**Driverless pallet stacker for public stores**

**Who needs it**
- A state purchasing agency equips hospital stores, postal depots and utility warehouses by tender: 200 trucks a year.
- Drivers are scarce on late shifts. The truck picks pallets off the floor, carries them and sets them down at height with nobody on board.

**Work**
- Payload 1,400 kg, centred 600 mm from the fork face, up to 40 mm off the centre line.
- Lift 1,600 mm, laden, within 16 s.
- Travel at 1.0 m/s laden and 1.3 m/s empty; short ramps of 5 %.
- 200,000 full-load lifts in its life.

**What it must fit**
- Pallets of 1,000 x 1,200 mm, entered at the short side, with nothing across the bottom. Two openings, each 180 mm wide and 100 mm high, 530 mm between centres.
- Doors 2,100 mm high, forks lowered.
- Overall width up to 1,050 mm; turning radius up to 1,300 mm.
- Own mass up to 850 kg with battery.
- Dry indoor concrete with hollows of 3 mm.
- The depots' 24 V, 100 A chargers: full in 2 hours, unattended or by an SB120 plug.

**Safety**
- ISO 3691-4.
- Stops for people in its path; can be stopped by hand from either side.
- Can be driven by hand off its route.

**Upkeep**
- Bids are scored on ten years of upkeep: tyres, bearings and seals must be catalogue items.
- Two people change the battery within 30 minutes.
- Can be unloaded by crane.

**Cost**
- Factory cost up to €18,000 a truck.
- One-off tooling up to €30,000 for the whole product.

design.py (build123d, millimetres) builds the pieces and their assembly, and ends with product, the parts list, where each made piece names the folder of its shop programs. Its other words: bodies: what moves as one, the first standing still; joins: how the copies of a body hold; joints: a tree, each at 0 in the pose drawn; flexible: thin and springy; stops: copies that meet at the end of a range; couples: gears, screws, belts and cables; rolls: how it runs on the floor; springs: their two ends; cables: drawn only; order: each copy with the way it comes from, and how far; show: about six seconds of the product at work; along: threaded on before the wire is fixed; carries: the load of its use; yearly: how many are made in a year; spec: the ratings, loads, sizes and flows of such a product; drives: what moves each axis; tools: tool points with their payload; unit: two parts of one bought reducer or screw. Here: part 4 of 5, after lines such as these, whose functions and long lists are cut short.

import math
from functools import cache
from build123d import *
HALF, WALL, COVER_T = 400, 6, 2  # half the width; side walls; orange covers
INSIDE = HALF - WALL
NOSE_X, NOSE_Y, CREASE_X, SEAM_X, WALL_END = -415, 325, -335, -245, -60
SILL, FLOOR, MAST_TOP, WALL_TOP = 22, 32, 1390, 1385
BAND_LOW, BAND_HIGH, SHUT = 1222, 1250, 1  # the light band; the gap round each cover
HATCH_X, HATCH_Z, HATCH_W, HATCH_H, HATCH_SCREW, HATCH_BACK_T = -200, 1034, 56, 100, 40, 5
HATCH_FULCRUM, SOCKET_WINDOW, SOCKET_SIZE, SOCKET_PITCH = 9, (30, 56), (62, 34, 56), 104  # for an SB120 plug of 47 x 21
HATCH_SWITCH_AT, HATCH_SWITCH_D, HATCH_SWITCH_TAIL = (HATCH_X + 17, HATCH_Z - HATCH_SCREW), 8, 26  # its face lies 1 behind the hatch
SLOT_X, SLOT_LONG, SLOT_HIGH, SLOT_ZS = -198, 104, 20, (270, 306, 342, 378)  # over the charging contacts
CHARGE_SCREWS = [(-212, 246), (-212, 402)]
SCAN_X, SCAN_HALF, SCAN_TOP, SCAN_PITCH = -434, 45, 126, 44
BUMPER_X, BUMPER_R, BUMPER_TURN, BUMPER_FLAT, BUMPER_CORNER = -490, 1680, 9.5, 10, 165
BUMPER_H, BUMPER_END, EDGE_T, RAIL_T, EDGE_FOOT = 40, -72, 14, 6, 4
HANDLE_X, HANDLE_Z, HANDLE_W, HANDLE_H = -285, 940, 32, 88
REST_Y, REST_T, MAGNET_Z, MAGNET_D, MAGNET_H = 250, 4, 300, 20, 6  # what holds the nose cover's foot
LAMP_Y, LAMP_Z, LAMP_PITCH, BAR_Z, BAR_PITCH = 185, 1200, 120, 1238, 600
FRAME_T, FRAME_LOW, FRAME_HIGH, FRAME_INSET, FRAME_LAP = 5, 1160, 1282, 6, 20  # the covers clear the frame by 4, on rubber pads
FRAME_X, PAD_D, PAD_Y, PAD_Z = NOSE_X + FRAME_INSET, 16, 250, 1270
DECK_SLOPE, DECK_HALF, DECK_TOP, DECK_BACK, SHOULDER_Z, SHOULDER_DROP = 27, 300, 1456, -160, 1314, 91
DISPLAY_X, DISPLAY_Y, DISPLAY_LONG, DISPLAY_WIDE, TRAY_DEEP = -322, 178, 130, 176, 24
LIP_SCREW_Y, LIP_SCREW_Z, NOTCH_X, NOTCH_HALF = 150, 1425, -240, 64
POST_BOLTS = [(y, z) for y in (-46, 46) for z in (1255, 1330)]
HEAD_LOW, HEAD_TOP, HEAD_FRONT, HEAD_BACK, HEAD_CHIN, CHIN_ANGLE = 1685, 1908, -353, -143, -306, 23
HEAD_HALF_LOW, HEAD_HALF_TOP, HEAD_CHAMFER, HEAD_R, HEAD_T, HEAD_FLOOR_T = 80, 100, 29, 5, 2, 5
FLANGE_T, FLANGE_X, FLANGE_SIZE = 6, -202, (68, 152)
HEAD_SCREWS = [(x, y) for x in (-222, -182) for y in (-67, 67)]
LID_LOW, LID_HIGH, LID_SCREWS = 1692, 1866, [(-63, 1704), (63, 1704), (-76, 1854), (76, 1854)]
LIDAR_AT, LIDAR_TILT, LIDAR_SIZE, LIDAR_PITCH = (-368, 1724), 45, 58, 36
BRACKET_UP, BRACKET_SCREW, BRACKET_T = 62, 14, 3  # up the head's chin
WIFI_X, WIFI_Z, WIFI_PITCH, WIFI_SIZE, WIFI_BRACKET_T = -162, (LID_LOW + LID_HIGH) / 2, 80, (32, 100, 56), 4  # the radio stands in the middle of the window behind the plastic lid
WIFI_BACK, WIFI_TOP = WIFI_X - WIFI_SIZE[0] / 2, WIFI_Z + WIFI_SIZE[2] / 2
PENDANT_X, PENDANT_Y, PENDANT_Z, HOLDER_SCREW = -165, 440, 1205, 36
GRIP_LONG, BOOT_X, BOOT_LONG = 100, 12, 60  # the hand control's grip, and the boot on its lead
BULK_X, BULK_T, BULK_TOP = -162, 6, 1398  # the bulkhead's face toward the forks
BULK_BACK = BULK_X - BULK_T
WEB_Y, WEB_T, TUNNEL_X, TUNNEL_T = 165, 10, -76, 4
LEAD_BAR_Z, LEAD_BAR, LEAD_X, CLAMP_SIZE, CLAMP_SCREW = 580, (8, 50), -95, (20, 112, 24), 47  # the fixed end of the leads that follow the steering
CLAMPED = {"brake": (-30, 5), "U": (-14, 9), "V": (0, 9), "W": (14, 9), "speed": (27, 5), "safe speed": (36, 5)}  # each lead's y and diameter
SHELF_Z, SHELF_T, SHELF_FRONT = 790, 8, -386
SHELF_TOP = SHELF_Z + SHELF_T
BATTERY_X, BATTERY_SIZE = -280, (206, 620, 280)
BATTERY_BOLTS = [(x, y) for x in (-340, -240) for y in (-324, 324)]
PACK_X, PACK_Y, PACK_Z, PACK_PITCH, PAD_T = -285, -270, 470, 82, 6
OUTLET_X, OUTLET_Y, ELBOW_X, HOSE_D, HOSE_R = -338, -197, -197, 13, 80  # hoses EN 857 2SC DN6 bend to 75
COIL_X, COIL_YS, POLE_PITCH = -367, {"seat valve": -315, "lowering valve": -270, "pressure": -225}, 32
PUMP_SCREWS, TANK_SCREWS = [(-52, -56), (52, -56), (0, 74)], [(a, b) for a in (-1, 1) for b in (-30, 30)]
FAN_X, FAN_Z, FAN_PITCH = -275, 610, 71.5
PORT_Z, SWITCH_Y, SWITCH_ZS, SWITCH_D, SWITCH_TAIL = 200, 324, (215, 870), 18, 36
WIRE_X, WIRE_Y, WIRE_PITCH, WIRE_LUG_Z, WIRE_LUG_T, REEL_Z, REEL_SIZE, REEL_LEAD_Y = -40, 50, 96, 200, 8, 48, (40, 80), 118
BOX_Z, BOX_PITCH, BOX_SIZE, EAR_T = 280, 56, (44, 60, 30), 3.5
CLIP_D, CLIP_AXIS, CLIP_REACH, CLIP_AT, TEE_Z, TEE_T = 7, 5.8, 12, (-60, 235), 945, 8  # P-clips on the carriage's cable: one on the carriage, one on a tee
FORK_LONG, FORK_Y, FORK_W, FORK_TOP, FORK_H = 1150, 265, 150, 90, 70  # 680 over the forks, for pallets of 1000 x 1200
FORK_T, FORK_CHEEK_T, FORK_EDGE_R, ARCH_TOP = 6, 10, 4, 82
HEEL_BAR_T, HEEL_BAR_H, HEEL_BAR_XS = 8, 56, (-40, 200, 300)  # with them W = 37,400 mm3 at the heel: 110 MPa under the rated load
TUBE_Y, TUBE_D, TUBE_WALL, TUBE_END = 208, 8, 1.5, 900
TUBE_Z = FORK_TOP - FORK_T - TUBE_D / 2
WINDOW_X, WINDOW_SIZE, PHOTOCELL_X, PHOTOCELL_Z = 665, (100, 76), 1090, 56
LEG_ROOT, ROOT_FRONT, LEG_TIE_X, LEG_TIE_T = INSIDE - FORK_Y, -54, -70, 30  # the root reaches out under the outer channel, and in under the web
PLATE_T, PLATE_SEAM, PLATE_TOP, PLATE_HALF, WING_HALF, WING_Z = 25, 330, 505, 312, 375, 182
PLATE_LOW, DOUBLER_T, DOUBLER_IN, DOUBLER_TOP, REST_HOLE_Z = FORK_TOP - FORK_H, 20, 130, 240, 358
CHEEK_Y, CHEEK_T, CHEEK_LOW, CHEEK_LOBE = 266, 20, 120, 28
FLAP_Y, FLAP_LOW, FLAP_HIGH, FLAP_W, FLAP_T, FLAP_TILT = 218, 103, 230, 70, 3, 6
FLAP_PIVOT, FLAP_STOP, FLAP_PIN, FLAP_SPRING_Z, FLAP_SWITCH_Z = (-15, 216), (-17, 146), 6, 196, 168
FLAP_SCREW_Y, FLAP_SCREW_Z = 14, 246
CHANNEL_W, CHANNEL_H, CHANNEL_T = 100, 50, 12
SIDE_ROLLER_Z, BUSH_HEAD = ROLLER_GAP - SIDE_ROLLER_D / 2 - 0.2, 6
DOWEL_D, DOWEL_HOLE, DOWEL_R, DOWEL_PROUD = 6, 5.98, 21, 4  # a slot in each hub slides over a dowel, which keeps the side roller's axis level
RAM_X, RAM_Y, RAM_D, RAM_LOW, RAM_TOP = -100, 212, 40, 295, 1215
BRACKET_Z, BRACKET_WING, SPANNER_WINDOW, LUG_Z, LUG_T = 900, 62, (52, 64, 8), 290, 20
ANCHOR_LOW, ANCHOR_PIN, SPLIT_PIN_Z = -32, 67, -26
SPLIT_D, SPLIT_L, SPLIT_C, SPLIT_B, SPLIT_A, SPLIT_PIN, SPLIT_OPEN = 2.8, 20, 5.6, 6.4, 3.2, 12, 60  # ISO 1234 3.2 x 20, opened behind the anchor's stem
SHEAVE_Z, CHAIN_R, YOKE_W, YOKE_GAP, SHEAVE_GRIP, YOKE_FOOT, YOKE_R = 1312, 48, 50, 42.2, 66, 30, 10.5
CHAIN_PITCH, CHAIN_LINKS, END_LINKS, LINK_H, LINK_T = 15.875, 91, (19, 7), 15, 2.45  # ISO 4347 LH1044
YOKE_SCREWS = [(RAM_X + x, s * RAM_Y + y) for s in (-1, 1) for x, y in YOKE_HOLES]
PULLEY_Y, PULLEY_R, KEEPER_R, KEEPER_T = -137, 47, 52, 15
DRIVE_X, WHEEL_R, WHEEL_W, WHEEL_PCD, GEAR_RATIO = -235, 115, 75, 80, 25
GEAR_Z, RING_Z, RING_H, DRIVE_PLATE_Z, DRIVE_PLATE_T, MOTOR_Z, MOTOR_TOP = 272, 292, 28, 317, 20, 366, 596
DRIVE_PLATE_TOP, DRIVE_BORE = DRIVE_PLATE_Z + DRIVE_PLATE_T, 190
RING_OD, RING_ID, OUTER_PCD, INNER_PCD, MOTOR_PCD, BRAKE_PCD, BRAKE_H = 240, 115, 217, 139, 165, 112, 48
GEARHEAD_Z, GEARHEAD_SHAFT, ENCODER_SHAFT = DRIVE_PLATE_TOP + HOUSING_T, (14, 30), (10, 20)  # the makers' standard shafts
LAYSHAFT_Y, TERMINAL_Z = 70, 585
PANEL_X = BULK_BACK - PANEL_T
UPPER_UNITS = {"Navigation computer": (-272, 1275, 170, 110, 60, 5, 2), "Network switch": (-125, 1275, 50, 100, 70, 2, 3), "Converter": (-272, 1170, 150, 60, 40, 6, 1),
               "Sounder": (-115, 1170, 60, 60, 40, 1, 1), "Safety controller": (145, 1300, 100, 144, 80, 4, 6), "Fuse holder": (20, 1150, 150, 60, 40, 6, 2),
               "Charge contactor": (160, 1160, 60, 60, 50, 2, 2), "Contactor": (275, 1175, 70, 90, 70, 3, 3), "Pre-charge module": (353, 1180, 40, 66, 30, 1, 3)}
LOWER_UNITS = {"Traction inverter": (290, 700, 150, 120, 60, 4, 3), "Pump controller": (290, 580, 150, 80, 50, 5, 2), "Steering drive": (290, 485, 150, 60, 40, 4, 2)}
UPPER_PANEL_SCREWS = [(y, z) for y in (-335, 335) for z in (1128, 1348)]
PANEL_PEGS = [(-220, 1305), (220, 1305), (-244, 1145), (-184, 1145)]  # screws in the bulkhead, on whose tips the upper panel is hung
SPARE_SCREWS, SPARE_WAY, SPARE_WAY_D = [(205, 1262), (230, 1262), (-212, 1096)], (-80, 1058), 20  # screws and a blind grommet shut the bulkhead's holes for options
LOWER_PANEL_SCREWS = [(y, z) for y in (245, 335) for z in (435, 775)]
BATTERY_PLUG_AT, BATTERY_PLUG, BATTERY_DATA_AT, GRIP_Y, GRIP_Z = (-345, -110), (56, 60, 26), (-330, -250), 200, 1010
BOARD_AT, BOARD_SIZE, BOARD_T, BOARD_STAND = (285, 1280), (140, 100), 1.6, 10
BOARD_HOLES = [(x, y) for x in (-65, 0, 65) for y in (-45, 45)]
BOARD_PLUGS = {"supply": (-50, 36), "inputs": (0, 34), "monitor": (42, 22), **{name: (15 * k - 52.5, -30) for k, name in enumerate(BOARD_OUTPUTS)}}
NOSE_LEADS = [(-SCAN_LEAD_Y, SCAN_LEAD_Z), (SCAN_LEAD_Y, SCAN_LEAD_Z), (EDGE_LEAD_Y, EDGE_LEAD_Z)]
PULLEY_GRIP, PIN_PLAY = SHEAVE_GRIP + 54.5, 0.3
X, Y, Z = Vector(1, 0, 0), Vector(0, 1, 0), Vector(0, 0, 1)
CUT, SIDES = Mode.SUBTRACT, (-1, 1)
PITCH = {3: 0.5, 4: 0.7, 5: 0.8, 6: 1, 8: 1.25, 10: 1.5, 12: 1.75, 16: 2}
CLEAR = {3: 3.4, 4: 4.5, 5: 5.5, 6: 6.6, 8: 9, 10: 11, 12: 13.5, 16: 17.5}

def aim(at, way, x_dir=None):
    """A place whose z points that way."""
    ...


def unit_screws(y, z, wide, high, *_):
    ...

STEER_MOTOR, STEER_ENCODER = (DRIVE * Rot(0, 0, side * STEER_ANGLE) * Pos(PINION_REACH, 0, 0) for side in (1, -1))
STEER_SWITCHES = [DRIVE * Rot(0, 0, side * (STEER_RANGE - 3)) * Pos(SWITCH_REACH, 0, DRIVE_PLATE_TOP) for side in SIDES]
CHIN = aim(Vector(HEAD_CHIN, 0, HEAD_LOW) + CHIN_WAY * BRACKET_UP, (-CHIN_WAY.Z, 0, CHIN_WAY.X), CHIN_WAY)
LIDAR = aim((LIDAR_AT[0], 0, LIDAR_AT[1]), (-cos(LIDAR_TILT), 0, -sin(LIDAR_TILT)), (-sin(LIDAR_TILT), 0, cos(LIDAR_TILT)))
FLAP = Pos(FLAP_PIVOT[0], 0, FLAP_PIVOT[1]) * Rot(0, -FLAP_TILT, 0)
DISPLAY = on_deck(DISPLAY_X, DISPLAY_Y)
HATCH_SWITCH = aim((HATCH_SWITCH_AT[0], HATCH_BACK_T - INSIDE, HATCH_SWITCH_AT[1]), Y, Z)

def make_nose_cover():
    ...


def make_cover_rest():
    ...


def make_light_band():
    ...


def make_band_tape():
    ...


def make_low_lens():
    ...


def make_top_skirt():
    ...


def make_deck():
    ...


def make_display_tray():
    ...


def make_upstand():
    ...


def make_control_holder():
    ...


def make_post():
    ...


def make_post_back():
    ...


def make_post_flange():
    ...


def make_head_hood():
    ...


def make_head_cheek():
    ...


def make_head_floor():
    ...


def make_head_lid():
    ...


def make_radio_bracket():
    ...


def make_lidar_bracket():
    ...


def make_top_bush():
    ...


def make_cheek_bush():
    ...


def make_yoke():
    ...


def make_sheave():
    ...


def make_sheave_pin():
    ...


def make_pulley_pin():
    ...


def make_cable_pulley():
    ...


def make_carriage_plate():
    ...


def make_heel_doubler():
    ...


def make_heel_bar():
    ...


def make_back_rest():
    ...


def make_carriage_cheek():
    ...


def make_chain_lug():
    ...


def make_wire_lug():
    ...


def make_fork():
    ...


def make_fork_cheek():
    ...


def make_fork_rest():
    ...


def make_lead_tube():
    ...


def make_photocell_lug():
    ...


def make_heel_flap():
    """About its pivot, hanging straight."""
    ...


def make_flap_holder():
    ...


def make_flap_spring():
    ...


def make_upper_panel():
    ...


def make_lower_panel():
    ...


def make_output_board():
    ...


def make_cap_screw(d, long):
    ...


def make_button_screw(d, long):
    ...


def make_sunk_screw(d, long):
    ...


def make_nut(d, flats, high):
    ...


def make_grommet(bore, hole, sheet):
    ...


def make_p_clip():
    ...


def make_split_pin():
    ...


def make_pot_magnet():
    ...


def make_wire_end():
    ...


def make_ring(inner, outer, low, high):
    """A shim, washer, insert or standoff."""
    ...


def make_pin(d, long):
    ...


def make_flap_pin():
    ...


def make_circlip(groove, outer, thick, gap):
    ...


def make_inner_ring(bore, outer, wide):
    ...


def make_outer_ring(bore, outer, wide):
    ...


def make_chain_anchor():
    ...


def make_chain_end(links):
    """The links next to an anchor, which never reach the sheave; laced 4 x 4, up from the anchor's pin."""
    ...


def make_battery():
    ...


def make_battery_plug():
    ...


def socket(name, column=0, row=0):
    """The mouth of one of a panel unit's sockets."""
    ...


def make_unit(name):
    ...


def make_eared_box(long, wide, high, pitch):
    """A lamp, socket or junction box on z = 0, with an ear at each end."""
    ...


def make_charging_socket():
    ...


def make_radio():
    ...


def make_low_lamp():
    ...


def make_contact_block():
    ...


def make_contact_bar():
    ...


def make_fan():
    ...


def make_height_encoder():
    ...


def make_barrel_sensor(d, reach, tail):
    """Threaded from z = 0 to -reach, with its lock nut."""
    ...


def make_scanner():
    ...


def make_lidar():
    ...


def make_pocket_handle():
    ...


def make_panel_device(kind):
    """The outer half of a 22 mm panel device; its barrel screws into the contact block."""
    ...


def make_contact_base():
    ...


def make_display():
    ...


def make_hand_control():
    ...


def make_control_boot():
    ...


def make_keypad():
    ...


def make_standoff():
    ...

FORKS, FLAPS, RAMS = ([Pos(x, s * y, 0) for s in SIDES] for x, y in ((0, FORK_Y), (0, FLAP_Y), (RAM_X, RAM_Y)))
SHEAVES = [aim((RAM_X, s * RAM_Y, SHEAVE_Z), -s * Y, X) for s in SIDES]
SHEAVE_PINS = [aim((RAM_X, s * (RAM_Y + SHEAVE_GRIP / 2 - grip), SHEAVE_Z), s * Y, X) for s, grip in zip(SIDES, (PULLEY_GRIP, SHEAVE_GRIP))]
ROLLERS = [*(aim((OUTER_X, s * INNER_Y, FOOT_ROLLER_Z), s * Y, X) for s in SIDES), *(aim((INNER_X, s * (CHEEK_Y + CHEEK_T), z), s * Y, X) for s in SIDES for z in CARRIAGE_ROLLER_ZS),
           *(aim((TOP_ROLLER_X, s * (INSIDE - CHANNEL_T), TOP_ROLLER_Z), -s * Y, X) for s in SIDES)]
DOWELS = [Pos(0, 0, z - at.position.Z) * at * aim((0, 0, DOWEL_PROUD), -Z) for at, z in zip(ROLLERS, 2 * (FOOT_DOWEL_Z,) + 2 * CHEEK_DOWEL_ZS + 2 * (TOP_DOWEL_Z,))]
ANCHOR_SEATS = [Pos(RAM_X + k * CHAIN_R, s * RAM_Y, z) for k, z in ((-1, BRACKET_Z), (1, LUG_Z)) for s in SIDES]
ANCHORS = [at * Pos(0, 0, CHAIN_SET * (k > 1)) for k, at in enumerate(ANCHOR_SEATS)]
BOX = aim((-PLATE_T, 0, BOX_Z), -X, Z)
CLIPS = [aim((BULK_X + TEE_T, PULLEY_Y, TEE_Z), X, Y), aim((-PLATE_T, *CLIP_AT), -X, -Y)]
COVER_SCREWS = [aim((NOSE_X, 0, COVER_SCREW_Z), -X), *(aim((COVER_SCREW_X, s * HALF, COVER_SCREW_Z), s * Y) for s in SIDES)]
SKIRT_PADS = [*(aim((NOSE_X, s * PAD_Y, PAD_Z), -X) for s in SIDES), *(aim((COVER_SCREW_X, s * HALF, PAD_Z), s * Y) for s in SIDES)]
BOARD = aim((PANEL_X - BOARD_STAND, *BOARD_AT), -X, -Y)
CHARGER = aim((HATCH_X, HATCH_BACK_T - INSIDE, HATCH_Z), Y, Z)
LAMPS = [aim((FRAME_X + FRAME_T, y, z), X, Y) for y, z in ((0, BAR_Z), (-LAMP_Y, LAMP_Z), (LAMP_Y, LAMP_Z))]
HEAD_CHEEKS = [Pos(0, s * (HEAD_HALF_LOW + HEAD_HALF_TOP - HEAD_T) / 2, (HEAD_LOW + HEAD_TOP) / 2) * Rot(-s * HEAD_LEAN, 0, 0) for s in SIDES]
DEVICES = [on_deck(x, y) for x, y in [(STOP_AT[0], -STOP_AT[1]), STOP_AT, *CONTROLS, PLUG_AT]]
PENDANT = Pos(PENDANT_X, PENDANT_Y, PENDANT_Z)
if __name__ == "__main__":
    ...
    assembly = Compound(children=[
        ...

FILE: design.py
        *[at * make_cheek_bush() for at in ROLLERS[2:6]],  # Cheek bush
        *[at * make_top_bush() for at in ROLLERS[6:]],  # Top bush
        *[at * make_pin(DOWEL_D, CHANNEL_T + DOWEL_PROUD) for at in DOWELS[:2] + DOWELS[6:]],  # Roller dowel
        *[at * make_pin(DOWEL_D, CHEEK_T + DOWEL_PROUD) for at in DOWELS[2:6]],  # Cheek dowel
        *[at * aim((0, 0, -CHANNEL_T), -Z) * make_sunk_screw(12, 35) for at in ROLLERS[:2]],  # Foot screw
        *[at * aim((0, 0, -CHANNEL_T - BUSH_HEAD), -Z) * make_sunk_screw(12, 40) for at in ROLLERS[6:]],  # Top screw
        *[at * aim((0, 0, -CHEEK_T - BUSH_HEAD), -Z) * make_sunk_screw(12, 50) for at in ROLLERS[2:6]],  # Cheek screw
        *[at * Pos(0, 0, RAM_TOP) * make_yoke() for at in RAMS],  # Yoke
        *[at * Pos(0, 0, RAM_TOP + YOKE_FOOT) * make_cap_screw(12, 45) for at in RAMS],  # Ram screw
        *[Pos(*p, MAST_TOP) * make_sunk_screw(6, 25) for p in YOKE_SCREWS],  # Yoke screw
        *[at * make_sheave() for at in SHEAVES],  # Sheave
        *[at * Pos(0, 0, z) * make_outer_ring(25, 62, 17) for at in SHEAVES for z in (-19, 2)],  # Sheave bearing outer
        *[at * Pos(0, 0, z) * make_inner_ring(25, 62, 17) for at in SHEAVES for z in (-19, 2)],  # Sheave bearing inner
        *[at * Pos(0, 0, z) * make_ring(25.1, 35, 0, 2) for at in SHEAVES for z in (-21, -2, 0, 19)],  # Sheave shim
        SHEAVE_PINS[0] * make_pulley_pin(),  # Pulley pin-1
        SHEAVE_PINS[1] * make_sheave_pin(),  # Sheave pin-1
        *[at * Pos(0, 0, grip + PIN_PLAY) * make_circlip(23.9, 30, 1.2, 4.2) for at, grip in zip(SHEAVE_PINS, (PULLEY_GRIP, SHEAVE_GRIP))],  # Pin circlip
        aim((RAM_X, PULLEY_Y + 0.2, SHEAVE_Z), Y) * make_cable_pulley(),  # Cable pulley-1
        *[at * make_chain_anchor() for at in ANCHORS],  # Chain anchor
        *[at * Pos(0, 0, z) * make_nut(12, 18, 10.8) for z in (LUG_T, -10.8) for at in ANCHOR_SEATS],  # Anchor nut
        *[at * aim((0, SPLIT_PIN / 2, SPLIT_PIN_Z), Y, X) * make_split_pin() for at in ANCHORS],  # Split pin
        *[at * Pos(0, 0, ANCHOR_PIN) * make_chain_end(END_LINKS[0]) for at in ANCHORS[:2]],  # Lift chain
        *[at * Pos(0, 0, ANCHOR_PIN) * make_chain_end(END_LINKS[1]) for at in ANCHORS[2:]],  # Chain tail
        Location() * make_carriage_plate(),  # Carriage plate-1
        Location() * make_back_rest(),  # Back rest-1
        *[Pos(0, s * (CHEEK_Y + CHEEK_T / 2), 0) * make_carriage_cheek() for s in SIDES],  # Carriage cheek
        *[Pos(-PLATE_T - DOUBLER_T / 2, 0, 0) * Rot(0, 0, a) * make_heel_doubler() for a in (180, 0)],  # Heel doubler
        *[Pos(0, s * RAM_Y, 0) * make_chain_lug() for s in SIDES],  # Chain lug
        Location() * make_wire_lug(),  # Wire lug-1
        *[at * make_fork() for at in FORKS],  # Fork
        *[at * make_fork_rest() for at in FORKS],  # Fork rest
        *[Pos(0, s * TUBE_Y, TUBE_Z) * make_lead_tube() for s in SIDES],  # Lead tube
        *[at * Pos(0, 0, FORK_TOP - (FORK_H + FORK_T) / 2) * Rot(a, 0, 0) * make_fork_cheek() for at in FORKS for a in (180, 0)],  # Fork cheek
        *[at * Pos(0, s * (FORK_W / 2 - FORK_CHEEK_T - HEEL_BAR_T / 2), 0) * make_heel_bar() for at in FORKS for s in SIDES],  # Heel bar
        *[at * make_photocell_lug() for at in FORKS],  # Photocell lug
        *[at * aim((PHOTOCELL_X, 0, PHOTOCELL_Z), X) * make_barrel_sensor(18, 36, 12) for at in FORKS],  # Photocell
        *[at * FLAP * make_heel_flap() for at in FLAPS],  # Heel flap
        *[at * make_flap_holder() for at in FLAPS],  # Flap holder
        *[at * aim((x, -FLAP_W / 2 - 0.1, z), Y) * make_flap_pin() for at in FLAPS for x, z in (FLAP_PIVOT, FLAP_STOP)],  # Flap pin
        *[at * aim((x, FLAP_W / 2 + 0.22, z), Y, Z) * make_circlip(5, 11, 0.7, 4.1) for at in FLAPS for x, z in (FLAP_PIVOT, FLAP_STOP)],  # Flap clip
        *[at * aim((-PLATE_T, 0, FLAP_SPRING_Z), X) * make_flap_spring() for at in FLAPS],  # Flap spring
        *[at * aim((-PLATE_T, 0, FLAP_SPRING_Z), X) * make_cap_screw(5, 10) for at in FLAPS],  # Spring seat screw
        *[at * aim((-PLATE_T - FLAP_T, 0, FLAP_SPRING_Z), -X) * make_nut(5, 8, 4.7) for at in FLAPS],  # Spring seat nut
        *[at * aim((-PLATE_T - FLAP_T, s * FLAP_SCREW_Y, FLAP_SCREW_Z), -X) * make_button_screw(5, 10) for at in FLAPS for s in SIDES],  # Flap screw
        *[at * aim((-PLATE_T - FLAP_T, 0, FLAP_SWITCH_Z), -X) * make_barrel_sensor(12, 22, 13) for at in FLAPS],  # Heel switch
        BOX * make_eared_box(*BOX_SIZE, BOX_PITCH),  # Junction box-1
        *[BOX * Pos(s * BOX_PITCH / 2, 0, EAR_T) * make_button_screw(4, 8) for s in SIDES],  # Box screw
        *[at * make_p_clip() for at in CLIPS],  # Cable clip
        *[at * Pos(CLIP_REACH, 0, 1.8) * make_button_screw(5, 8) for at in CLIPS],  # Clip screw
        Pos(BULK_X + TEE_T + CLIP_AXIS, PULLEY_Y, SHELF_Z + SHELF_T / 2) * make_grommet(CLIP_D + 0.4, 18, SHELF_T),  # Shelf grommet-1
        *[aim((BULK_BACK, SWITCH_Y, z), -X) * make_barrel_sensor(SWITCH_D, 9, SWITCH_TAIL) for z in SWITCH_ZS],  # Mast switch
        Location() * make_height_encoder(),  # Height encoder-1
        aim((WIRE_X, WIRE_Y, WIRE_LUG_Z), -Z) * make_wire_end(),  # Wire end-1
        *[aim((LEG_TIE_X + EAR_T, WIRE_Y + s * WIRE_PITCH / 2, REEL_Z), X) * make_button_screw(5, 12) for s in SIDES],  # Height encoder screw
        Location() * make_battery(),  # Battery-1
        Pos(*BATTERY_PLUG_AT, SHELF_TOP + BATTERY_SIZE[2]) * make_battery_plug(),  # Battery plug-1
        *[Pos(*p, SHELF_TOP + 4) * make_cap_screw(8, 12) for p in BATTERY_BOLTS],  # Battery bolt
        Location() * make_upper_panel(),  # Upper panel-1
        Location() * make_lower_panel(),  # Lower panel-1
        *[aim((PANEL_X, y, z), -X) * make_button_screw(6, 12) for y, z in UPPER_PANEL_SCREWS + LOWER_PANEL_SCREWS],  # Panel screw
        *[aim((BULK_X, y, z), X) * make_button_screw(6, 10) for y, z in PANEL_PEGS],  # Panel peg
        *[aim((BULK_X, y, z), X) * make_button_screw(5, 6) for y, z in SPARE_SCREWS],  # Spare screw
        aim((BULK_X - BULK_T / 2, *SPARE_WAY), X) * make_grommet(0, SPARE_WAY_D, BULK_T),  # Blind grommet-1
        Location() * make_unit("Navigation computer"),  # Navigation computer-1
        Location() * make_unit("Network switch"),  # Network switch-1
        Location() * make_unit("Converter"),  # Converter-1
        Location() * make_unit("Sounder"),  # Sounder-1
        Location() * make_unit("Safety controller"),  # Safety controller-1
        Location() * make_unit("Fuse holder"),  # Fuse holder-1

        Location() * make_unit("Charge contactor"),  # Charge contactor-1
        Location() * make_unit("Contactor"),  # Contactor-1
        Location() * make_unit("Pre-charge module"),  # Pre-charge module-1
        Location() * make_unit("Traction inverter"),  # Traction inverter-1
        Location() * make_unit("Pump controller"),  # Pump controller-1
        Location() * make_unit("Steering drive"),  # Steering drive-1
        *[aim((PANEL_X - 3, y, z), -X) * make_button_screw(4, 8) for unit in (UPPER_UNITS | LOWER_UNITS).values() for y, z in unit_screws(*unit)],  # Unit screw
        BOARD * make_output_board(),  # Output board-1
        *[BOARD * Pos(*p, -BOARD_STAND) * make_standoff() for p in BOARD_HOLES],  # Board standoff
        *[BOARD * Pos(*p, BOARD_T) * make_button_screw(3, 6) for p in BOARD_HOLES],  # Board screw
        aim((FAN_X, WEB_Y + WEB_T, FAN_Z), Y, X) * make_fan(),  # Fan-1
        *[aim((FAN_X + s * FAN_PITCH / 2, WEB_Y + WEB_T + 25, FAN_Z + s * FAN_PITCH / 2), Y) * make_cap_screw(4, 35) for s in SIDES],  # Fan screw
        Location() * make_contact_block(),  # Contact block-1
        *[Pos(0, 0, z) * make_contact_bar() for z in SLOT_ZS],  # Contact bar
        *[aim((x, INSIDE - 4, z), -Y) * make_button_screw(5, 10) for x, z in CHARGE_SCREWS],  # Contact screw
        CHARGER * make_charging_socket(),  # Charging socket-1
        *[CHARGER * Pos(s * SOCKET_PITCH / 2, 0, EAR_T) * make_button_screw(4, 8) for s in SIDES],  # Socket screw
        HATCH_SWITCH * make_barrel_sensor(HATCH_SWITCH_D, HATCH_BACK_T - 1, HATCH_SWITCH_TAIL),  # Hatch switch-1
        Location() * make_scanner(),  # Scanner-1
        *[aim((SCAN_X, s * SCAN_PITCH / 2, SILL), -Z) * make_button_screw(5, 16) for s in SIDES],  # Scanner screw
        LAMPS[0] * make_eared_box(BAR_PITCH - 20, 22, 8, BAR_PITCH),  # Light bar-1
        *[at * make_eared_box(LAMP_PITCH - 14, 32, 8, LAMP_PITCH) for at in LAMPS[1:]],  # Lamp
        *[at * Pos(s * pitch / 2, 0, EAR_T) * make_button_screw(4, 8) for at, pitch in zip(LAMPS, (BAR_PITCH, LAMP_PITCH, LAMP_PITCH)) for s in SIDES],  # Lamp screw
        Location() * make_post(),  # Post-1
        Location() * make_post_back(),  # Post back-1
        Location() * make_post_flange(),  # Post flange-1
        *[aim((BULK_X, y, z), X) * make_button_screw(8, 16) for y, z in POST_BOLTS],  # Post bolt
        Location() * make_head_hood(),  # Head hood-1
        *[at * make_head_cheek() for at in HEAD_CHEEKS],  # Head cheek
        Location() * make_head_floor(),  # Head floor-1
        Location() * make_head_lid(),  # Head lid-1
        *[aim((*p, HEAD_LOW - FLANGE_T), -Z) * make_button_screw(5, 12) for p in HEAD_SCREWS],  # Head screw
        *[aim((HEAD_BACK + HEAD_T, *p), X) * make_button_screw(4, 8) for p in LID_SCREWS],  # Lid screw
        *[aim((HEAD_BACK - HEAD_T, *p), -X) * make_nut(4, 9, 3.5) for p in LID_SCREWS],  # Lid nut
        *[CHIN * Pos(0, s * BRACKET_SCREW, BRACKET_T) * make_button_screw(4, 10) for s in SIDES],  # Bracket screw
        *[CHIN * aim((0, s * BRACKET_SCREW, -HEAD_T), -Z) * make_nut(4, 7, 3.2) for s in SIDES],  # Bracket nut
        CHIN * Pos(0, 0, (BRACKET_T - HEAD_T) / 2) * make_grommet(6.4, 12, BRACKET_T + HEAD_T),  # Grommet-1
        Location() * make_radio(),  # Radio-1
        *[aim((WIFI_BACK - WIFI_BRACKET_T, s * WIFI_PITCH / 2, WIFI_Z), -X) * make_button_screw(4, 12) for s in SIDES],  # Radio screw
        Location() * make_radio_bracket(),  # Radio bracket-1
        *[aim((WIFI_X, s * WIFI_PITCH / 2, HEAD_LOW), -Z) * make_button_screw(4, 10) for s in SIDES],  # Radio bracket screw
        CHIN * make_lidar_bracket(),  # Lidar bracket-1
        LIDAR * make_lidar(),  # Lidar-1
        *[LIDAR * aim((k * LIDAR_PITCH / 2, s * (LIDAR_SIZE / 2 + BRACKET_T), 12), s * Y) * make_button_screw(4, 10) for s in SIDES for k in SIDES],  # Lidar screw
        Location() * make_nose_cover(),  # Nose cover-1
        *[Pos(0, s * REST_Y, 0) * make_cover_rest() for s in SIDES],  # Cover rest
        *[aim((NOSE_X + COVER_T, s * (WEB_Y + WEB_T / 2), MAGNET_Z), -X) * make_pot_magnet() for s in SIDES],  # Cover magnet
        *[aim((NOSE_X + COVER_T, s * (WEB_Y + WEB_T / 2), MAGNET_Z), -X) * make_sunk_screw(4, 12) for s in SIDES],  # Magnet screw
        *[at * make_button_screw(5, 12) for at in COVER_SCREWS],  # Cover screw
        *[at * make_ring(CLEAR[5], PAD_D, -FRAME_INSET, -COVER_T) for at in COVER_SCREWS + SKIRT_PADS],  # Cover pad
        Location() * make_light_band(),  # Light band-1
        *[Pos(0, 0, z) * make_band_tape() for z in (BAND_LOW - 1, BAND_HIGH + 1)],  # Band tape
        Location() * make_low_lens(),  # Low lens-1
        Location() * make_low_lamp(),  # Low lamp-1
        *[aim((HANDLE_X, s * HALF, HANDLE_Z), s * Y, Z) * make_pocket_handle() for s in SIDES],  # Pocket handle
        Location() * make_top_skirt(),  # Top skirt-1
        Location() * make_deck(),  # Deck-1
        DISPLAY * make_display_tray(),  # Display tray-1
        Location() * make_upstand(),  # Upstand-1
        *[aim((DECK_BACK, s * LIP_SCREW_Y, LIP_SCREW_Z), X) * make_button_screw(5, 8) for s in SIDES],  # Deck screw
        DISPLAY * Pos(0, 0, -TRAY_DEEP) * make_display(),  # Display-1
        *[DISPLAY * Pos(0, s * 70, 6 - TRAY_DEEP) * make_button_screw(4, 16) for s in SIDES],  # Display screw
        *[DISPLAY * aim((0, s * 70, -TRAY_DEEP - COVER_T), -Z) * make_nut(4, 7, 3.2) for s in SIDES],  # Display nut
        *[at * make_panel_device("stop") for at in DEVICES[:2]],  # Stop button
        *[at * make_panel_device("button") for at in DEVICES[2:5]],  # Push button
        DEVICES[5] * make_panel_device("key"),  # Key switch-1
        DEVICES[6] * make_panel_device("plug"),  # Control plug-1
        *[at * Pos(0, 0, -COVER_T) * make_contact_base() for at in DEVICES[:2]],  # Stop base
        *[at * Pos(0, 0, -COVER_T) * make_contact_base() for at in DEVICES[2:5]],  # Button base
        DEVICES[5] * Pos(0, 0, -COVER_T) * make_contact_base(),  # Key base-1
        DEVICES[6] * Pos(0, 0, -COVER_T) * make_contact_base(),  # Plug base-1
        Location() * make_control_holder(),  # Control holder-1
        *[aim((PENDANT_X + s * HOLDER_SCREW, HALF + 3, PENDANT_Z - 45), Y) * make_button_screw(5, 8) for s in SIDES],  # Holder screw
        PENDANT * make_hand_control(),  # Hand control-1
        PENDANT * Pos(BOOT_X, 0, -GRIP_LONG) * make_control_boot(),  # Control boot-1
        PENDANT * make_keypad(),  # Keypad-1
        *[PENDANT * aim((a * 17, 34, 47 + b * 18), Y) * make_pin(20, 4) for a in SIDES for b in SIDES],  # Key
    ])

S235, S355, S690, DC01, C45, ACETAL = "mild steel S235", "structural steel S355", "structural steel S690QL", "steel DC01", "steel C45", "acetal (POM)"
DARK, ORANGE, OPAL = "#2c2f32 paint", "#ff4a0a paint", "#c9cdd0 plastic"


def made(folder, material, finish, **more):
    return {"folder": folder, "material": material, "finish": finish, **more}


def thread(d, pitch, start, end, male=False):
    return {"male": male, "d": d, "pitch": pitch, "from": list(start), "to": list(end)}


def tapped(d, mouths, way, deep):
    return [thread(d, PITCH[d], at, Vector(at) + way * deep) for at in mouths]


MANIFOLD_THREADS = [*tapped(10, [(PACK_X + s * PACK_PITCH / 2, -WEB_Y - WEB_T - PAD_T, PACK_Z) for s in SIDES], -Y, 24),
                    *tapped(6, [(PACK_X + x, PACK_Y + y, PACK_Z + 30) for x, y in PUMP_SCREWS], -Z, 14),
                    *(t for a, b in TANK_SCREWS for t in tapped(5, [(PACK_X + a * 55, PACK_Y + b, PACK_Z - 37)], -a * X, 12))]


def each(name, last, first=1):
    return [f"{name}-{k}" for k in range(first, last + 1)]


def joined(how, first, second):
    """One copy to each of several, or two lists pair by pair."""
    first, second = ([v] if isinstance(v, str) else v for v in (first, second))
    return [[a, second[k * len(second) // len(first)], how] for k, a in enumerate(first)] if len(first) >= len(second) else joined(how, second, first)


def put(copies, way=None, travel=60):
    copies = [copies] if isinstance(copies, str) else copies
    return {"put": copies, "from": list(way), "travel": travel} if way else {"put": copies}


def pair(name, way, travel=60, count=2):
    """The copies on the -y side, then those on the +y side; way is that of the +y side."""
    return [put(each(name, count // 2), Vector(way.X, -way.Y, way.Z), travel), put(each(name, count, count // 2 + 1), way, travel)]


def along(copies, *moves):
    return {"put": [copies] if isinstance(copies, str) else copies, "path": [list(move) for move in moves]}


def opened(copies):
    """Split pins go in straight, and are opened there."""
    return {"put": copies, "in_place": "opened"}


def group(name, *steps):
    return {"group": name, "steps": list(steps)}


def roller(k, way, travel=60):
    return put([f"Roller hub-{k}", f"Mast roller-{k}", f"Side roller-{k}"], way, travel)


def up_of(place):
    return Plane(place).z_dir


def hinge(name, on, place, moves=None, **more):
    return {"name": name, "type": "hinge", "on": on, "moves": moves or name, "at": list(place.position), "axis": list(up_of(place)), **more}


def cable(d, finish, *way, bend=4):
    """A cable along straights with rounded corners; a body's name says what carries the points after it."""
    body, points = "frame", []
    for item in way:
        if isinstance(item, str):
            body = item
        else:
            points.append((body, Vector(item)))
    legs = [b - a for (_, a), (_, b) in zip(points, points[1:])]
    want = [0, *(bend * d * math.tan(math.radians(a.get_angle(b)) / 2) for a, b in zip(legs, legs[1:])), 0]
    room = [min(1, (leg.length - 0.5) / max(a + b, 1e-6)) for leg, a, b in zip(legs, want, want[1:])]
    through = [[points[0][0], points[0][1], legs[0]]]
    for k, (on, at) in enumerate(points[1:-1], 1):
        back = want[k] * min(room[k - 1:k + 1])
        through += [[on, at - legs[k - 1].normalized() * back, legs[k - 1]], [on, at + legs[k].normalized() * back, legs[k]]][:1 + (back > 0.5)]
    through.append([*points[-1], legs[-1]])
    return {"d": d, "finish": finish, "through": [[on, [round(v, 2) for v in at], [round(v, 4) for v in leg.normalized()]] for on, at, leg in through]}


def spot(place, x=0.0, y=0.0, z=0.0):
    return tuple((place * Pos(x, y, z)).position)


def port(unit, name):
    """The mouth of a panel unit's socket, by what is plugged into it."""
    row, column = divmod(PORTS[unit].index(name), (UPPER_UNITS | LOWER_UNITS)[unit][5])
    return socket(unit, column, row)


def out_of(mouth, lane):
    """From a socket straight out to the lane at that x."""
    return [mouth, (lane, *mouth[1:])]


def into(mouth, lane):
    return out_of(mouth, lane)[::-1]


def link(d, finish, a, lane_a, b, lane_b, *way):
    """From one socket to another, each left by its own lane."""
    return cable(d, finish, *out_of(a, lane_a), *way, *into(b, lane_b))


def board_plug(name):
    return spot(BOARD, *BOARD_PLUGS[name], BOARD_T)


def under(place, deep, y=0):
    """From the terminals of a device in the deck."""
    return [spot(place, 0, y, -40), spot(place, 0, y, -40 - deep)]


def upright(x, y, start, end):
    return [(x, y, start), (x, y, end)]


def crosswise(x, z, start, end):
    """Along y, through a way in one web or in both."""
    return [(x, start, z), (x, end, z)]


def up_nose(k, x, top):
    """From the scanner or the safety edge, through the scanner's back and the gear guard, and up in front of the drive."""
    y, z = NOSE_LEADS[k]
    return [(x, y, z), (NOSE_X + 45, y, z), (NOSE_X + 45, y, 150), *upright(NOSE_X + 20, y, 230, top)]


def arch(name, start, top, low):
    """From the steered drive up in an arch, which takes up its turn, and down through the clamp."""
    y, _ = CLAMPED[name]
    return ["steering", start, "frame", (*start[:2], top), *upright(LEAD_X, y, top, low)]


def over(x, r, y, z):
    """The corners round the top of a sheave."""
    return [(x - r, y, z + r), (x + r, y, z + r)]


def chain_tip(place, links):
    return spot(place, z=ANCHOR_PIN + links * CHAIN_PITCH + LINK_H / 2)


BLACK, RED, GREY, GREEN, AMBER, YELLOW = "black rubber", "#b3261e rubber", "#6d7175 rubber", "#2f7d4f rubber", "#e2701c rubber", "#d9b310 rubber"
COMPUTER, SWITCH, CONVERTER, SOUNDER, SAFETY, FUSES, CHARGE, CONTACTOR, PRECHARGE = UPPER_UNITS
INVERTER, PUMP, SERVO = LOWER_UNITS
TERMINAL_X, VALVE_X, LAMP_BACK, CONTACT_X, CONTACT_Y = DRIVE_X - 80, RAM_X - 86.5, FRAME_X + FRAME_T + 8, -258, INSIDE - 15
BATTERY_TOP, BRAKE_TOP, POLE_Z, COIL_TOP, SERVO_TOP = SHELF_TOP + BATTERY_SIZE[2], MOTOR_TOP + BRAKE_H, PACK_Z + 247, PACK_Z + 19, GEARHEAD_Z + 205
PLUG_ENDS = [(BATTERY_PLUG_AT[0] + s * 12, BATTERY_PLUG_AT[1] + BATTERY_PLUG[1], BATTERY_TOP + BATTERY_PLUG[2] / 2) for s in SIDES]
SOCKET_ENDS = [spot(CHARGER, SOCKET_SIZE[0] / 2, s * 8, 44) for s in SIDES]
TEE_X, CLIP_X, BOX_LOW = BULK_X + TEE_T + CLIP_AXIS, -PLATE_T - CLIP_AXIS, BOX_Z - BOX_SIZE[0] / 2
PORTS = {  # row by row from below; each socket takes one lead
    COMPUTER: ("supply", "battery", "CAN", "sounder", "Ethernet", None, "button 2", "button 3", "button 1", "display"),
    SWITCH: ("supply", "scanner", "computer", "lidar", None, "radio"),
    CONVERTER: ("computer", "board", "safety", "switch", "plus", "minus"),
    SAFETY: ("supply", "mirror", "low mast", "high mast", "edge", "speed", "pump", "inverter", "scanner", "carriage", "servo", "CAN out",
             "CAN in", "near lock", "far lock", "monitor", "near stop", "hand control", "far stop", "board", "hatch", None, None, "pre-charge"),
    FUSES: ("control minus", "socket minus", "battery minus", "contact minus", "drive minus", "steering in", "control", "socket", "battery", "steering out", "main", "contacts"),
    CHARGE: ("coil", "contacts", None, "fuse"),
    CONTACTOR: ("mirror", "steering", "out", "in", "coil", None, None, "battery side", "drive side"),
    PRECHARGE: ("in", "out", "coil"),
    INVERTER: ("speed", "CAN out", "minus out", "plus out", "U", "V", "STO", "minus", "W", None, "CAN in", "plus"),
    PUMP: ("CAN out", "minus out", "enable", "minus", "plus", "pressure", "valve", "motor minus", "motor plus", "CAN in"),
    SERVO: ("height", "angle", "STO", "plus", "feedback", "motor", "CAN in", "minus"),
}

# Rails and what they feed
# 24 V power: battery, its plug, 200 A fuse, main contactor; traction inverter (150 A peak) and pump controller (170 A), which run in turn;
#   behind a 30 A fuse, on 4 mm2, the steering drive (16 A peak; 4 x 2.5 mm2 to its motor, and a lead for the motor's encoder).
# Pre-charge, across the contactor's two studs: 5 A fuse, relay and 10 ohm, so 2.6 A at most. The safety controller closes the relay for 1.5 s, five time constants of the drives' 30 mF,
#   and closes the contactor only when the inverter reports its link within 1 V of the battery.
# Charging, 100 A, behind a 125 A fuse: from the finger-safe socket, or from the side contacts, which are dead until the charger closes the charge contactor through the pilot poles.
# 24 V control, 15 A fuse, key switch, isolated converter, 10 A: computer (display, push buttons, sounder), network switch (lidar, radio and scanner by PoE), safety controller, output board.
# Output board, 3.5 A, switched by the safety controller: light bar, three lamps and fan; and, through a force-guided relay as well, brake 1.3 A, seat valve 0.9 A and contactor coil 0.4 A.
#   Lamps and fan have plugs of 2 poles; the brake's has 3, the contactor's 4 and the seat valve's 5, so that none of these three can be plugged past the relay.
# Lowering: the pump controller ramps the proportional valve, 0.8 A, behind the seat valve. It stops when the pressure falls or the height encoder stands still: the forks have landed, or a chain is slack.
# Safety controller's inputs: two stop buttons, safety edge, scanner, hand control, the motor encoder's second output, steering, mast and hatch switches, and the carriage's photocells and heel switches.
#   A person in the scanner's field gets a ramped stop (SS1): the inverter slows the truck by 0.8 m/s2 under the speed monitor; at rest its torque is taken and the brake closes. The contactor stays in. Forks first, the monitor holds the truck to 0.2 m/s, and the photocells call for the same stop.
#   A stop button, the safety edge or a missed ramp takes the torque from inverter, steering drive and pump controller at once, drops the contactor, closes the brake and shuts the seat valve, each by two channels.
#   Drive-away interlock: the hatch must come off for the charging plug to go in, and until the hatch switch sees it again the drives get no torque and the brake stays shut.
#   Before each start it reads back the relay, the three transistors and the contactor's mirror contact, and runs the pre-charge.
#   The mast switches see the inner mast leave them: the lower one at travel height, the upper one before the rams' end; the steering switches see the stop pin at each end.
# CAN, with 24 V: computer, battery, safety controller, inverter, pump controller, steering drive, steering and height encoders. The motor's encoder has 24 V from the safety controller.
CABLES = [
    *(cable(LINK_H, "steel", chain_tip(fixed, END_LINKS[0]), "inner mast", *over(RAM_X, CHAIN_R + 0.3, s * RAM_Y, SHEAVE_Z), "carriage", chain_tip(moving, END_LINKS[1])) for s, fixed, moving in zip(SIDES, ANCHORS, ANCHORS[2:])),
    # the height encoder's wire
    cable(1, "steel", (WIRE_X, WIRE_Y, REEL_Z + REEL_SIZE[0] / 2), "carriage", (WIRE_X, WIRE_Y, WIRE_LUG_Z - 14)),
    # hoses, 400 bar; each leaves its ferrules straight
    cable(HOSE_D, BLACK, *upright(ELBOW_X, PACK_Y, PACK_Z - 30, 365), *upright(VALVE_X, -RAM_Y, 300, PORT_Z + 26), bend=HOSE_R / HOSE_D),
    cable(HOSE_D, BLACK, *upright(OUTLET_X, OUTLET_Y, PACK_Z + 54, 745), *upright(OUTLET_X, RAM_Y, 745, 370), *upright(VALVE_X, RAM_Y, 315, PORT_Z + 26), bend=HOSE_R / HOSE_D),
    # battery and charging, single cores of 35 mm2
    cable(11, RED, PLUG_ENDS[0], (PLUG_ENDS[0][0], 3, PLUG_ENDS[0][2]), *into(port(FUSES, "battery"), -255)),
    cable(11, BLACK, PLUG_ENDS[1], (PLUG_ENDS[1][0], 1, PLUG_ENDS[1][2]), *into(port(FUSES, "battery minus"), -255)),
    cable(11, RED, SOCKET_ENDS[0], (*SOCKET_ENDS[0][:2], 1119), (-279, -200, 1119), *into(port(FUSES, "socket"), -301)),
    cable(11, BLACK, SOCKET_ENDS[1], (*SOCKET_ENDS[1][:2], 1119), (-256, -200, 1119), *into(port(FUSES, "socket minus"), -283)),
    link(11, RED, port(FUSES, "contacts"), -282, port(CHARGE, "fuse"), -290),
    cable(11, RED, *out_of(port(CHARGE, "contacts"), -271), *upright(-336, 363, 1198, 416), *into((CONTACT_X, CONTACT_Y, SLOT_ZS[0]), -310)),
    cable(11, BLACK, *out_of(port(FUSES, "contact minus"), -371), *upright(-315, 378, 1129, 400), *into((CONTACT_X, CONTACT_Y, SLOT_ZS[1]), -305)),
    link(5, BLACK, port(CHARGE, "coil"), -278, (CONTACT_X, CONTACT_Y, SLOT_ZS[3]), -292, *upright(-257, 387, 1090, 580)),
    # drives
    link(11, RED, port(FUSES, "main"), -300, port(CONTACTOR, "in"), -308),
    link(4, RED, port(CONTACTOR, "battery side"), -282, port(PRECHARGE, "in"), -264),
    link(4, RED, port(PRECHARGE, "out"), -238, port(CONTACTOR, "drive side"), -272),
    link(11, RED, port(CONTACTOR, "out"), -298, port(INVERTER, "plus"), -270, *upright(-309, 353, 1096, 777)),
    link(11, BLACK, port(FUSES, "drive minus"), -271, port(INVERTER, "minus"), -277, *upright(-321, 363, 1120, 769)),
    link(11, RED, port(INVERTER, "plus out"), -276, port(PUMP, "plus"), -296),
    link(11, BLACK, port(INVERTER, "minus out"), -284, port(PUMP, "minus"), -266),
    link(5, RED, port(CONTACTOR, "steering"), -291, port(FUSES, "steering in"), -247),
    link(5, RED, port(FUSES, "steering out"), -385, port(SERVO, "plus"), -270, *upright(-347, 376, 1098, 738)),
    link(5, BLACK, port(PUMP, "minus out"), -267, port(SERVO, "minus"), -254),
    cable(11, RED, *out_of(port(PUMP, "motor plus"), -252), *crosswise(-357, 751, 224, -124), (PACK_X - POLE_PITCH / 2, PACK_Y, 780), (PACK_X - POLE_PITCH / 2, PACK_Y, POLE_Z)),
    cable(11, BLACK, *out_of(port(PUMP, "motor minus"), -349), *crosswise(-361, 738, 208, -137), (PACK_X + POLE_PITCH / 2, PACK_Y, 780), (PACK_X + POLE_PITCH / 2, PACK_Y, POLE_Z)),
    # the traction motor has three flexing single cores of 16 mm2, bent to 7.5 diameters
    cable(9, AMBER, *arch("U", (TERMINAL_X, CLAMPED["U"][0], TERMINAL_Z), 740, 489), *crosswise(-249, 417, 140, 195), *into(port(INVERTER, "U"), -341), bend=7.5),
    cable(9, AMBER, *arch("V", (TERMINAL_X, CLAMPED["V"][0], TERMINAL_Z), 740, 470), *crosswise(-208, 398, 100, 200), *into(port(INVERTER, "V"), -277), bend=7.5),
    cable(9, AMBER, *arch("W", (TERMINAL_X, CLAMPED["W"][0], TERMINAL_Z), 740, 444), *crosswise(-234, 406, 134, 241), *into(port(INVERTER, "W"), -385), bend=7.5),
    # here and below, one cable holds all the cores of a circuit
    cable(5, GREY, *arch("speed", (DRIVE_X, 4, BRAKE_TOP + 26), 722, 464), *crosswise(-273, 399, 118, 213), *into(port(INVERTER, "speed"), -321), bend=10),
    cable(8, AMBER, *out_of(port(SERVO, "motor"), -249), *crosswise(-320, 724, 201, 150), spot(STEER_MOTOR, 0, POLE_PITCH / 2, SERVO_TOP + 28), spot(STEER_MOTOR, 0, POLE_PITCH / 2, SERVO_TOP)),
    cable(6, GREY, *out_of(port(SERVO, "feedback"), -248), *crosswise(-337, 708, 192, 150), spot(STEER_MOTOR, 0, -POLE_PITCH / 2, SERVO_TOP + 28), spot(STEER_MOTOR, 0, -POLE_PITCH / 2, SERVO_TOP)),
    cable(5, BLACK, *out_of(port(PUMP, "valve"), -284), *crosswise(-350, 720, 205, -216), *upright(COIL_X, COIL_YS["lowering valve"], 560, COIL_TOP)),
    cable(5, GREY, *out_of(port(PUMP, "pressure"), -252), *crosswise(-349, 707, 258, -185), *upright(COIL_X, COIL_YS["pressure"], 560, COIL_TOP)),
    # control supply
    cable(5, RED, *out_of(port(FUSES, "control"), -303), *under(DEVICES[5], 20, 6)[::-1]),
    cable(5, RED, *under(DEVICES[5], 21, -6), *into(port(CONVERTER, "plus"), -261)),
    link(5, BLACK, port(FUSES, "control minus"), -252, port(CONVERTER, "minus"), -252),
    link(6, BLACK, port(CONVERTER, "computer"), -269, port(COMPUTER, "supply"), -280),
    link(5, BLACK, port(CONVERTER, "switch"), -262, port(SWITCH, "supply"), -287),
    link(6, BLACK, port(CONVERTER, "safety"), -313, port(SAFETY, "supply"), -312),
    link(6, BLACK, port(CONVERTER, "board"), -331, board_plug("supply"), -285),
    # CAN and Ethernet
    cable(6, GREY, *upright(*BATTERY_DATA_AT, BATTERY_TOP + 12, 1155), *into(port(COMPUTER, "battery"), -380)),
    link(6, GREY, port(COMPUTER, "CAN"), -305, port(SAFETY, "CAN in"), -297),
    link(6, GREY, port(SAFETY, "CAN out"), -318, port(INVERTER, "CAN in"), -262, *upright(-341, 350, 1113, 785)),
    link(6, GREY, port(INVERTER, "CAN out"), -374, port(PUMP, "CAN in"), -253),
    link(6, GREY, port(PUMP, "CAN out"), -275, port(SERVO, "CAN in"), -258),
    cable(6, GREY, *out_of(port(SERVO, "angle"), -308), *crosswise(-365, 708, 192, -20), spot(STEER_ENCODER, z=440), spot(STEER_ENCODER, z=DRIVE_PLATE_TOP + 65)),
    cable(5, GREY, *crosswise(-48, REEL_Z, WIRE_Y + REEL_SIZE[1] / 2, REEL_LEAD_Y), *upright(-125, REEL_LEAD_Y, REEL_Z, 130), *upright(TUNNEL_X - 4, REEL_LEAD_Y, 220, 360), *crosswise(-244, 427, 158, 191), *into(port(SERVO, "height"), -257)),
    link(6, GREEN, port(COMPUTER, "Ethernet"), -300, port(SWITCH, "computer"), -294),
    cable(6, GREEN, spot(LIDAR), spot(CHIN), spot(CHIN, z=-30), *upright(FLANGE_X, -12, 1780, 1222), (-270, -12, 1222), *into(port(SWITCH, "lidar"), -291)),
    cable(6, GREEN, *upright(WIFI_X, 12, WIFI_TOP, WIFI_TOP + 50), *upright(FLANGE_X, 12, WIFI_TOP + 50, 1222), (-263, 12, 1222), *into(port(SWITCH, "radio"), -291)),
    cable(6, GREEN, *up_nose(0, SCAN_X + 29, 560), *crosswise(-367, 729, -155, -244), *upright(-317, -356, 785, 1108), *into(port(SWITCH, "scanner"), -344)),
    # deck
    cable(6, BLACK, *under(DISPLAY, 30), *into(port(COMPUTER, "display"), -323)),
    cable(4, BLACK, *under(DEVICES[2], 20), *into(port(COMPUTER, "button 1"), -262)),
    cable(4, BLACK, *under(DEVICES[3], 19), *into(port(COMPUTER, "button 2"), -262)),
    cable(4, BLACK, *under(DEVICES[4], 31), *into(port(COMPUTER, "button 3"), -270)),
    link(4, BLACK, port(COMPUTER, "sounder"), -279, socket(SOUNDER), -258),
    cable(5, YELLOW, *under(DEVICES[0], 20), *into(port(SAFETY, "near stop"), -291)),
    cable(5, YELLOW, *under(DEVICES[1], 20), *into(port(SAFETY, "far stop"), -289)),
    cable(6, BLACK, *under(DEVICES[6], 27), (-290, 200, 1349), *into(port(SAFETY, "hand control"), -300)),
    cable(13, BLACK, spot(DEVICES[6], z=54), spot(DEVICES[6], z=125), (-290, 486, 1400), (-255, 435, 930), *upright(PENDANT_X + BOOT_X, PENDANT_Y, 930, PENDANT_Z - GRIP_LONG - BOOT_LONG)),
    # safety inputs
    cable(5, YELLOW, *up_nose(1, SCAN_X + 29, 560), *crosswise(-328, 706, -155, -190), *upright(-328, -350, 774, 1091), *into(port(SAFETY, "scanner"), -291)),
    cable(5, YELLOW, *up_nose(2, BUMPER_X + EDGE_T, 560), *crosswise(-291, 706, -155, -190), *upright(-278, -350, 754, 1093), *into(port(SAFETY, "edge"), -295)),
    cable(5, YELLOW, *arch("safe speed", (DRIVE_X, 16, BRAKE_TOP + 26), 722, 483), *crosswise(-254, 390, 113, 190), *upright(-347, 350, 698, 1090), *into(port(SAFETY, "speed"), -322), bend=10),
    cable(4, YELLOW, spot(STEER_SWITCHES[0], 12, z=8), spot(STEER_SWITCHES[0], 12, z=40), *crosswise(-244, 710, -158, -185), *upright(-256, -358, 785, 1090), *into(port(SAFETY, "near lock"), -304)),
    cable(4, YELLOW, spot(STEER_SWITCHES[1], 12, z=8), spot(STEER_SWITCHES[1], 12, z=34), (-247, 190, 414), *upright(-263, 376, 619, 1168), *into(port(SAFETY, "far lock"), -285)),
    link(4, YELLOW, (BULK_BACK - SWITCH_TAIL, SWITCH_Y, SWITCH_ZS[0]), -303, port(SAFETY, "low mast"), -297, *upright(-307, 377, 519, 1187)),
    link(4, YELLOW, (BULK_BACK - SWITCH_TAIL, SWITCH_Y, SWITCH_ZS[1]), -227, port(SAFETY, "high mast"), -286, *upright(-267, 350, 910, 1116)),
    cable(4, YELLOW, spot(HATCH_SWITCH, z=HATCH_SWITCH_TAIL), spot(HATCH_SWITCH, z=HATCH_SWITCH_TAIL + 26), *upright(-244, -324, HATCH_SWITCH_AT[1], 1320), (-255, -70, 1360), *into(port(SAFETY, "hatch"), -282)),
    link(4, YELLOW, port(CONTACTOR, "mirror"), -274, port(SAFETY, "mirror"), -298),

    # the carriage's cable is clipped at each end, and hangs in a loop that gives 60 as the chains stretch
    cable(CLIP_D, BLACK, *out_of(port(SAFETY, "carriage"), -328), *upright(-263, -350, 1168, 754), *crosswise(-212, 748, -190, -149), *upright(TEE_X, PULLEY_Y, 755, TEE_Z),
          "inner mast", *over(RAM_X, PULLEY_R, PULLEY_Y, SHEAVE_Z), "carriage", (RAM_X + PULLEY_R, PULLEY_Y, 135), *upright(CLIP_X, CLIP_AT[0], 135, BOX_Z), (CLIP_X, -BOX_SIZE[1] / 2, BOX_Z), bend=7),
    *(cable(4, BLACK, "carriage", *upright(-48, s * 13, BOX_LOW, 225), *crosswise(-61, FLAP_SWITCH_Z, s * 110, s * FLAP_Y), (-PLATE_T - FLAP_T - 13, s * FLAP_Y, FLAP_SWITCH_Z)) for s in SIDES),
    *(cable(4, BLACK, "carriage", *upright(-38, s * 22, BOX_LOW, 150), *crosswise(-50, ARCH_TOP - 3, s * 22, s * (TUBE_Y + 6)), (-12, s * TUBE_Y, ARCH_TOP - 3), (6, s * TUBE_Y, TUBE_Z), (20, s * TUBE_Y, TUBE_Z),
            (TUBE_END + 15, s * TUBE_Y, TUBE_Z), *into((PHOTOCELL_X - 36, s * FORK_Y, PHOTOCELL_Z), 1020)) for s in SIDES),
    # safety outputs
    link(5, YELLOW, port(SAFETY, "inverter"), -296, port(INVERTER, "STO"), -272, *upright(-274, 361, 1099, 790)),
    link(5, YELLOW, port(SAFETY, "pump"), -328, port(PUMP, "enable"), -266, *upright(-342, 357, 1149, 680)),
    link(5, YELLOW, port(SAFETY, "servo"), -308, port(SERVO, "STO"), -260, *upright(-269, 369, 1105, 583)),
    link(4, YELLOW, port(SAFETY, "pre-charge"), -282, port(PRECHARGE, "coil"), -234, (-265, 350, 1350)),
    link(7, GREY, port(SAFETY, "board"), -291, board_plug("inputs"), -297),
    link(6, YELLOW, port(SAFETY, "monitor"), -299, board_plug("monitor"), -292),
    # output board
    link(4, BLACK, board_plug("contactor"), -271, port(CONTACTOR, "coil"), -278),
    cable(5, BLACK, *arch("brake", (DRIVE_X - 35, CLAMPED["brake"][0], BRAKE_TOP), 722, 458), *crosswise(-214, 374, 121, 245), *upright(-283, 358, 709, 1115), *into(board_plug("brake"), -252), bend=10),
    cable(5, BLACK, *out_of(board_plug("seat valve"), -305), *upright(-348, -357, 1112, 773), *upright(COIL_X, COIL_YS["seat valve"], 540, COIL_TOP)),
    cable(4, BLACK, *out_of(board_plug("fan"), -278), *upright(-325, 385, 1090, 689), *crosswise(FAN_X, FAN_Z, 232, WEB_Y + WEB_T + 25)),
    cable(4, BLACK, *out_of(board_plug("low lamp"), -312), *upright(-342, -350, 1142, 747), *crosswise(-360, 730, -193, -154), *upright(NOSE_X + 6, -75, 551, 244)),
    link(4, BLACK, board_plug("light bar"), -273, (LAMP_BACK, 260, BAR_Z), -384),
    link(4, BLACK, board_plug("near lamp"), -305, (LAMP_BACK, -LAMP_Y, LAMP_Z), -368),
    link(4, BLACK, board_plug("far lamp"), -205, (LAMP_BACK, LAMP_Y, LAMP_Z), -384),
]

WALLS, OUTERS, INNERS = ["Hatch wall-1", "Contact wall-1"], ["Near outer channel-1", "Far outer channel-1"], ["Near inner channel-1", "Far inner channel-1"]
JOINS = [
    *joined("weld", "Bulkhead-1", [*WALLS, *OUTERS, *each("Web", 2), *each("Castor shelf", 2), *each("Leg", 2), *each("Ram bracket", 2), "Battery shelf-1", *each("Tie rail", 2), "Cable tee-1"]),
    *joined("weld", "Base plate-1", [*WALLS, "Bumper rail-1", "Scanner back-1"]), *joined("weld", WALLS, OUTERS), *joined("weld", WALLS, each("Web", 2)), *joined("weld", WALLS, each("Castor shelf", 2)),
    *joined("weld", WALLS, "Visor-1"), *joined("weld", WALLS, "Cover frame-1"), *joined("weld", WALLS, "Battery shelf-1"), [*WALLS, "weld"], ["Hatch back-1", "Hatch wall-1", "weld"],
    *joined("weld", each("Eye doubler", 2), WALLS), *joined("weld", each("Eye doubler", 2), OUTERS),
    *joined("weld", each("Web", 2), each("Drive ledge", 2)), *joined("weld", each("Web", 2), "Battery shelf-1"), *joined("weld", each("Web", 2), each("Castor shelf", 2)),
    *joined("weld", each("Leg", 2), OUTERS), *joined("weld", each("Leg", 2), each("Mast stop", 2)), *joined("weld", each("Leg", 2), "Leg tie-1"), *joined("weld", each("Leg", 2), WALLS),
    *joined("weld", each("Leg", 2), each("Web", 2)), *joined("weld", each("Web", 2), "Lead bar-1"),
    *joined("weld", each("Web", 2), "Gear guard-1"), *joined("weld", each("Ram barrel", 2), each("Ram base", 2)), *joined("weld", each("Ram barrel", 2), each("Ram neck", 2)),
    *joined("weld", INNERS, "Foot bar-1"), *joined("weld", INNERS, each("Mast rail", 2)), *joined("weld", INNERS, "Top bar-1"), ["Cable keeper-1", "Top bar-1", "weld"],
    *joined("weld", "Carriage plate-1", [*each("Carriage cheek", 2), *each("Heel doubler", 2), *each("Chain lug", 2), "Wire lug-1", *each("Fork", 2), *each("Fork cheek", 4), *each("Heel bar", 4)]), *joined("weld", "Back rest-1", each("Carriage cheek", 2)),
    *joined("weld", each("Heel doubler", 2), each("Carriage cheek", 2)), *joined("weld", each("Heel bar", 4), each("Fork cheek", 4)), *joined("weld", each("Heel bar", 4), each("Heel doubler", 2)),
    *joined("weld", each("Fork cheek", 4), each("Fork", 2)), *joined("weld", each("Photocell lug", 2), each("Fork", 2)), *joined("weld", each("Lead tube", 2), each("Fork", 2)), *joined("weld", each("Fork rest", 2), each("Fork", 2)),
    *joined("weld", "Post-1", ["Post back-1", "Post flange-1"]), ["Post back-1", "Post flange-1", "weld"],
    *joined("weld", "Head hood-1", [*each("Head cheek", 2), "Head floor-1", *each("Lid nut", 4)]), *joined("weld", "Head floor-1", each("Head cheek", 2)),
    *joined("weld", "Deck-1", ["Top skirt-1", "Display tray-1", "Upstand-1"]), *joined("weld", "Nose cover-1", each("Cover rest", 2)), *joined("magnet", "Nose cover-1", each("Cover magnet", 2)),
    ["Safety edge-1", "Bumper rail-1", "glue"], *joined("glue", "Nose cover-1", ["Low lens-1", "Low lamp-1"]),  # by thin acrylic tape
    *joined("glue", "Cover frame-1", [*each("Band tape", 2), *each("Cover pad", 7)]), *joined("glue", "Light band-1", each("Band tape", 2)),
    *joined("linked", [*each("Lift chain", 2), *each("Chain tail", 2)], each("Chain anchor", 4)),
    *joined("snap", each("Pocket handle", 2), "Nose cover-1"),
    *joined("press", each("Load bearing outer", 4), each("Load core", 2)), *joined("press", each("Sheave bearing outer", 4), each("Sheave", 2)), *joined("press", each("Axle pin", 2), each("Leg", 2)),
    ["Steering stop pin-1", "Motor adapter-1", "press"], *joined("press", each("Pinion bearing inner", 2), "Steering pinion-1"), *joined("press", each("Pinion bearing outer", 2), "Pinion housing-1"),
    *joined("press", each("Roller dowel", 4), [*INNERS, *OUTERS]), *joined("press", each("Cheek dowel", 4), each("Carriage cheek", 2)),
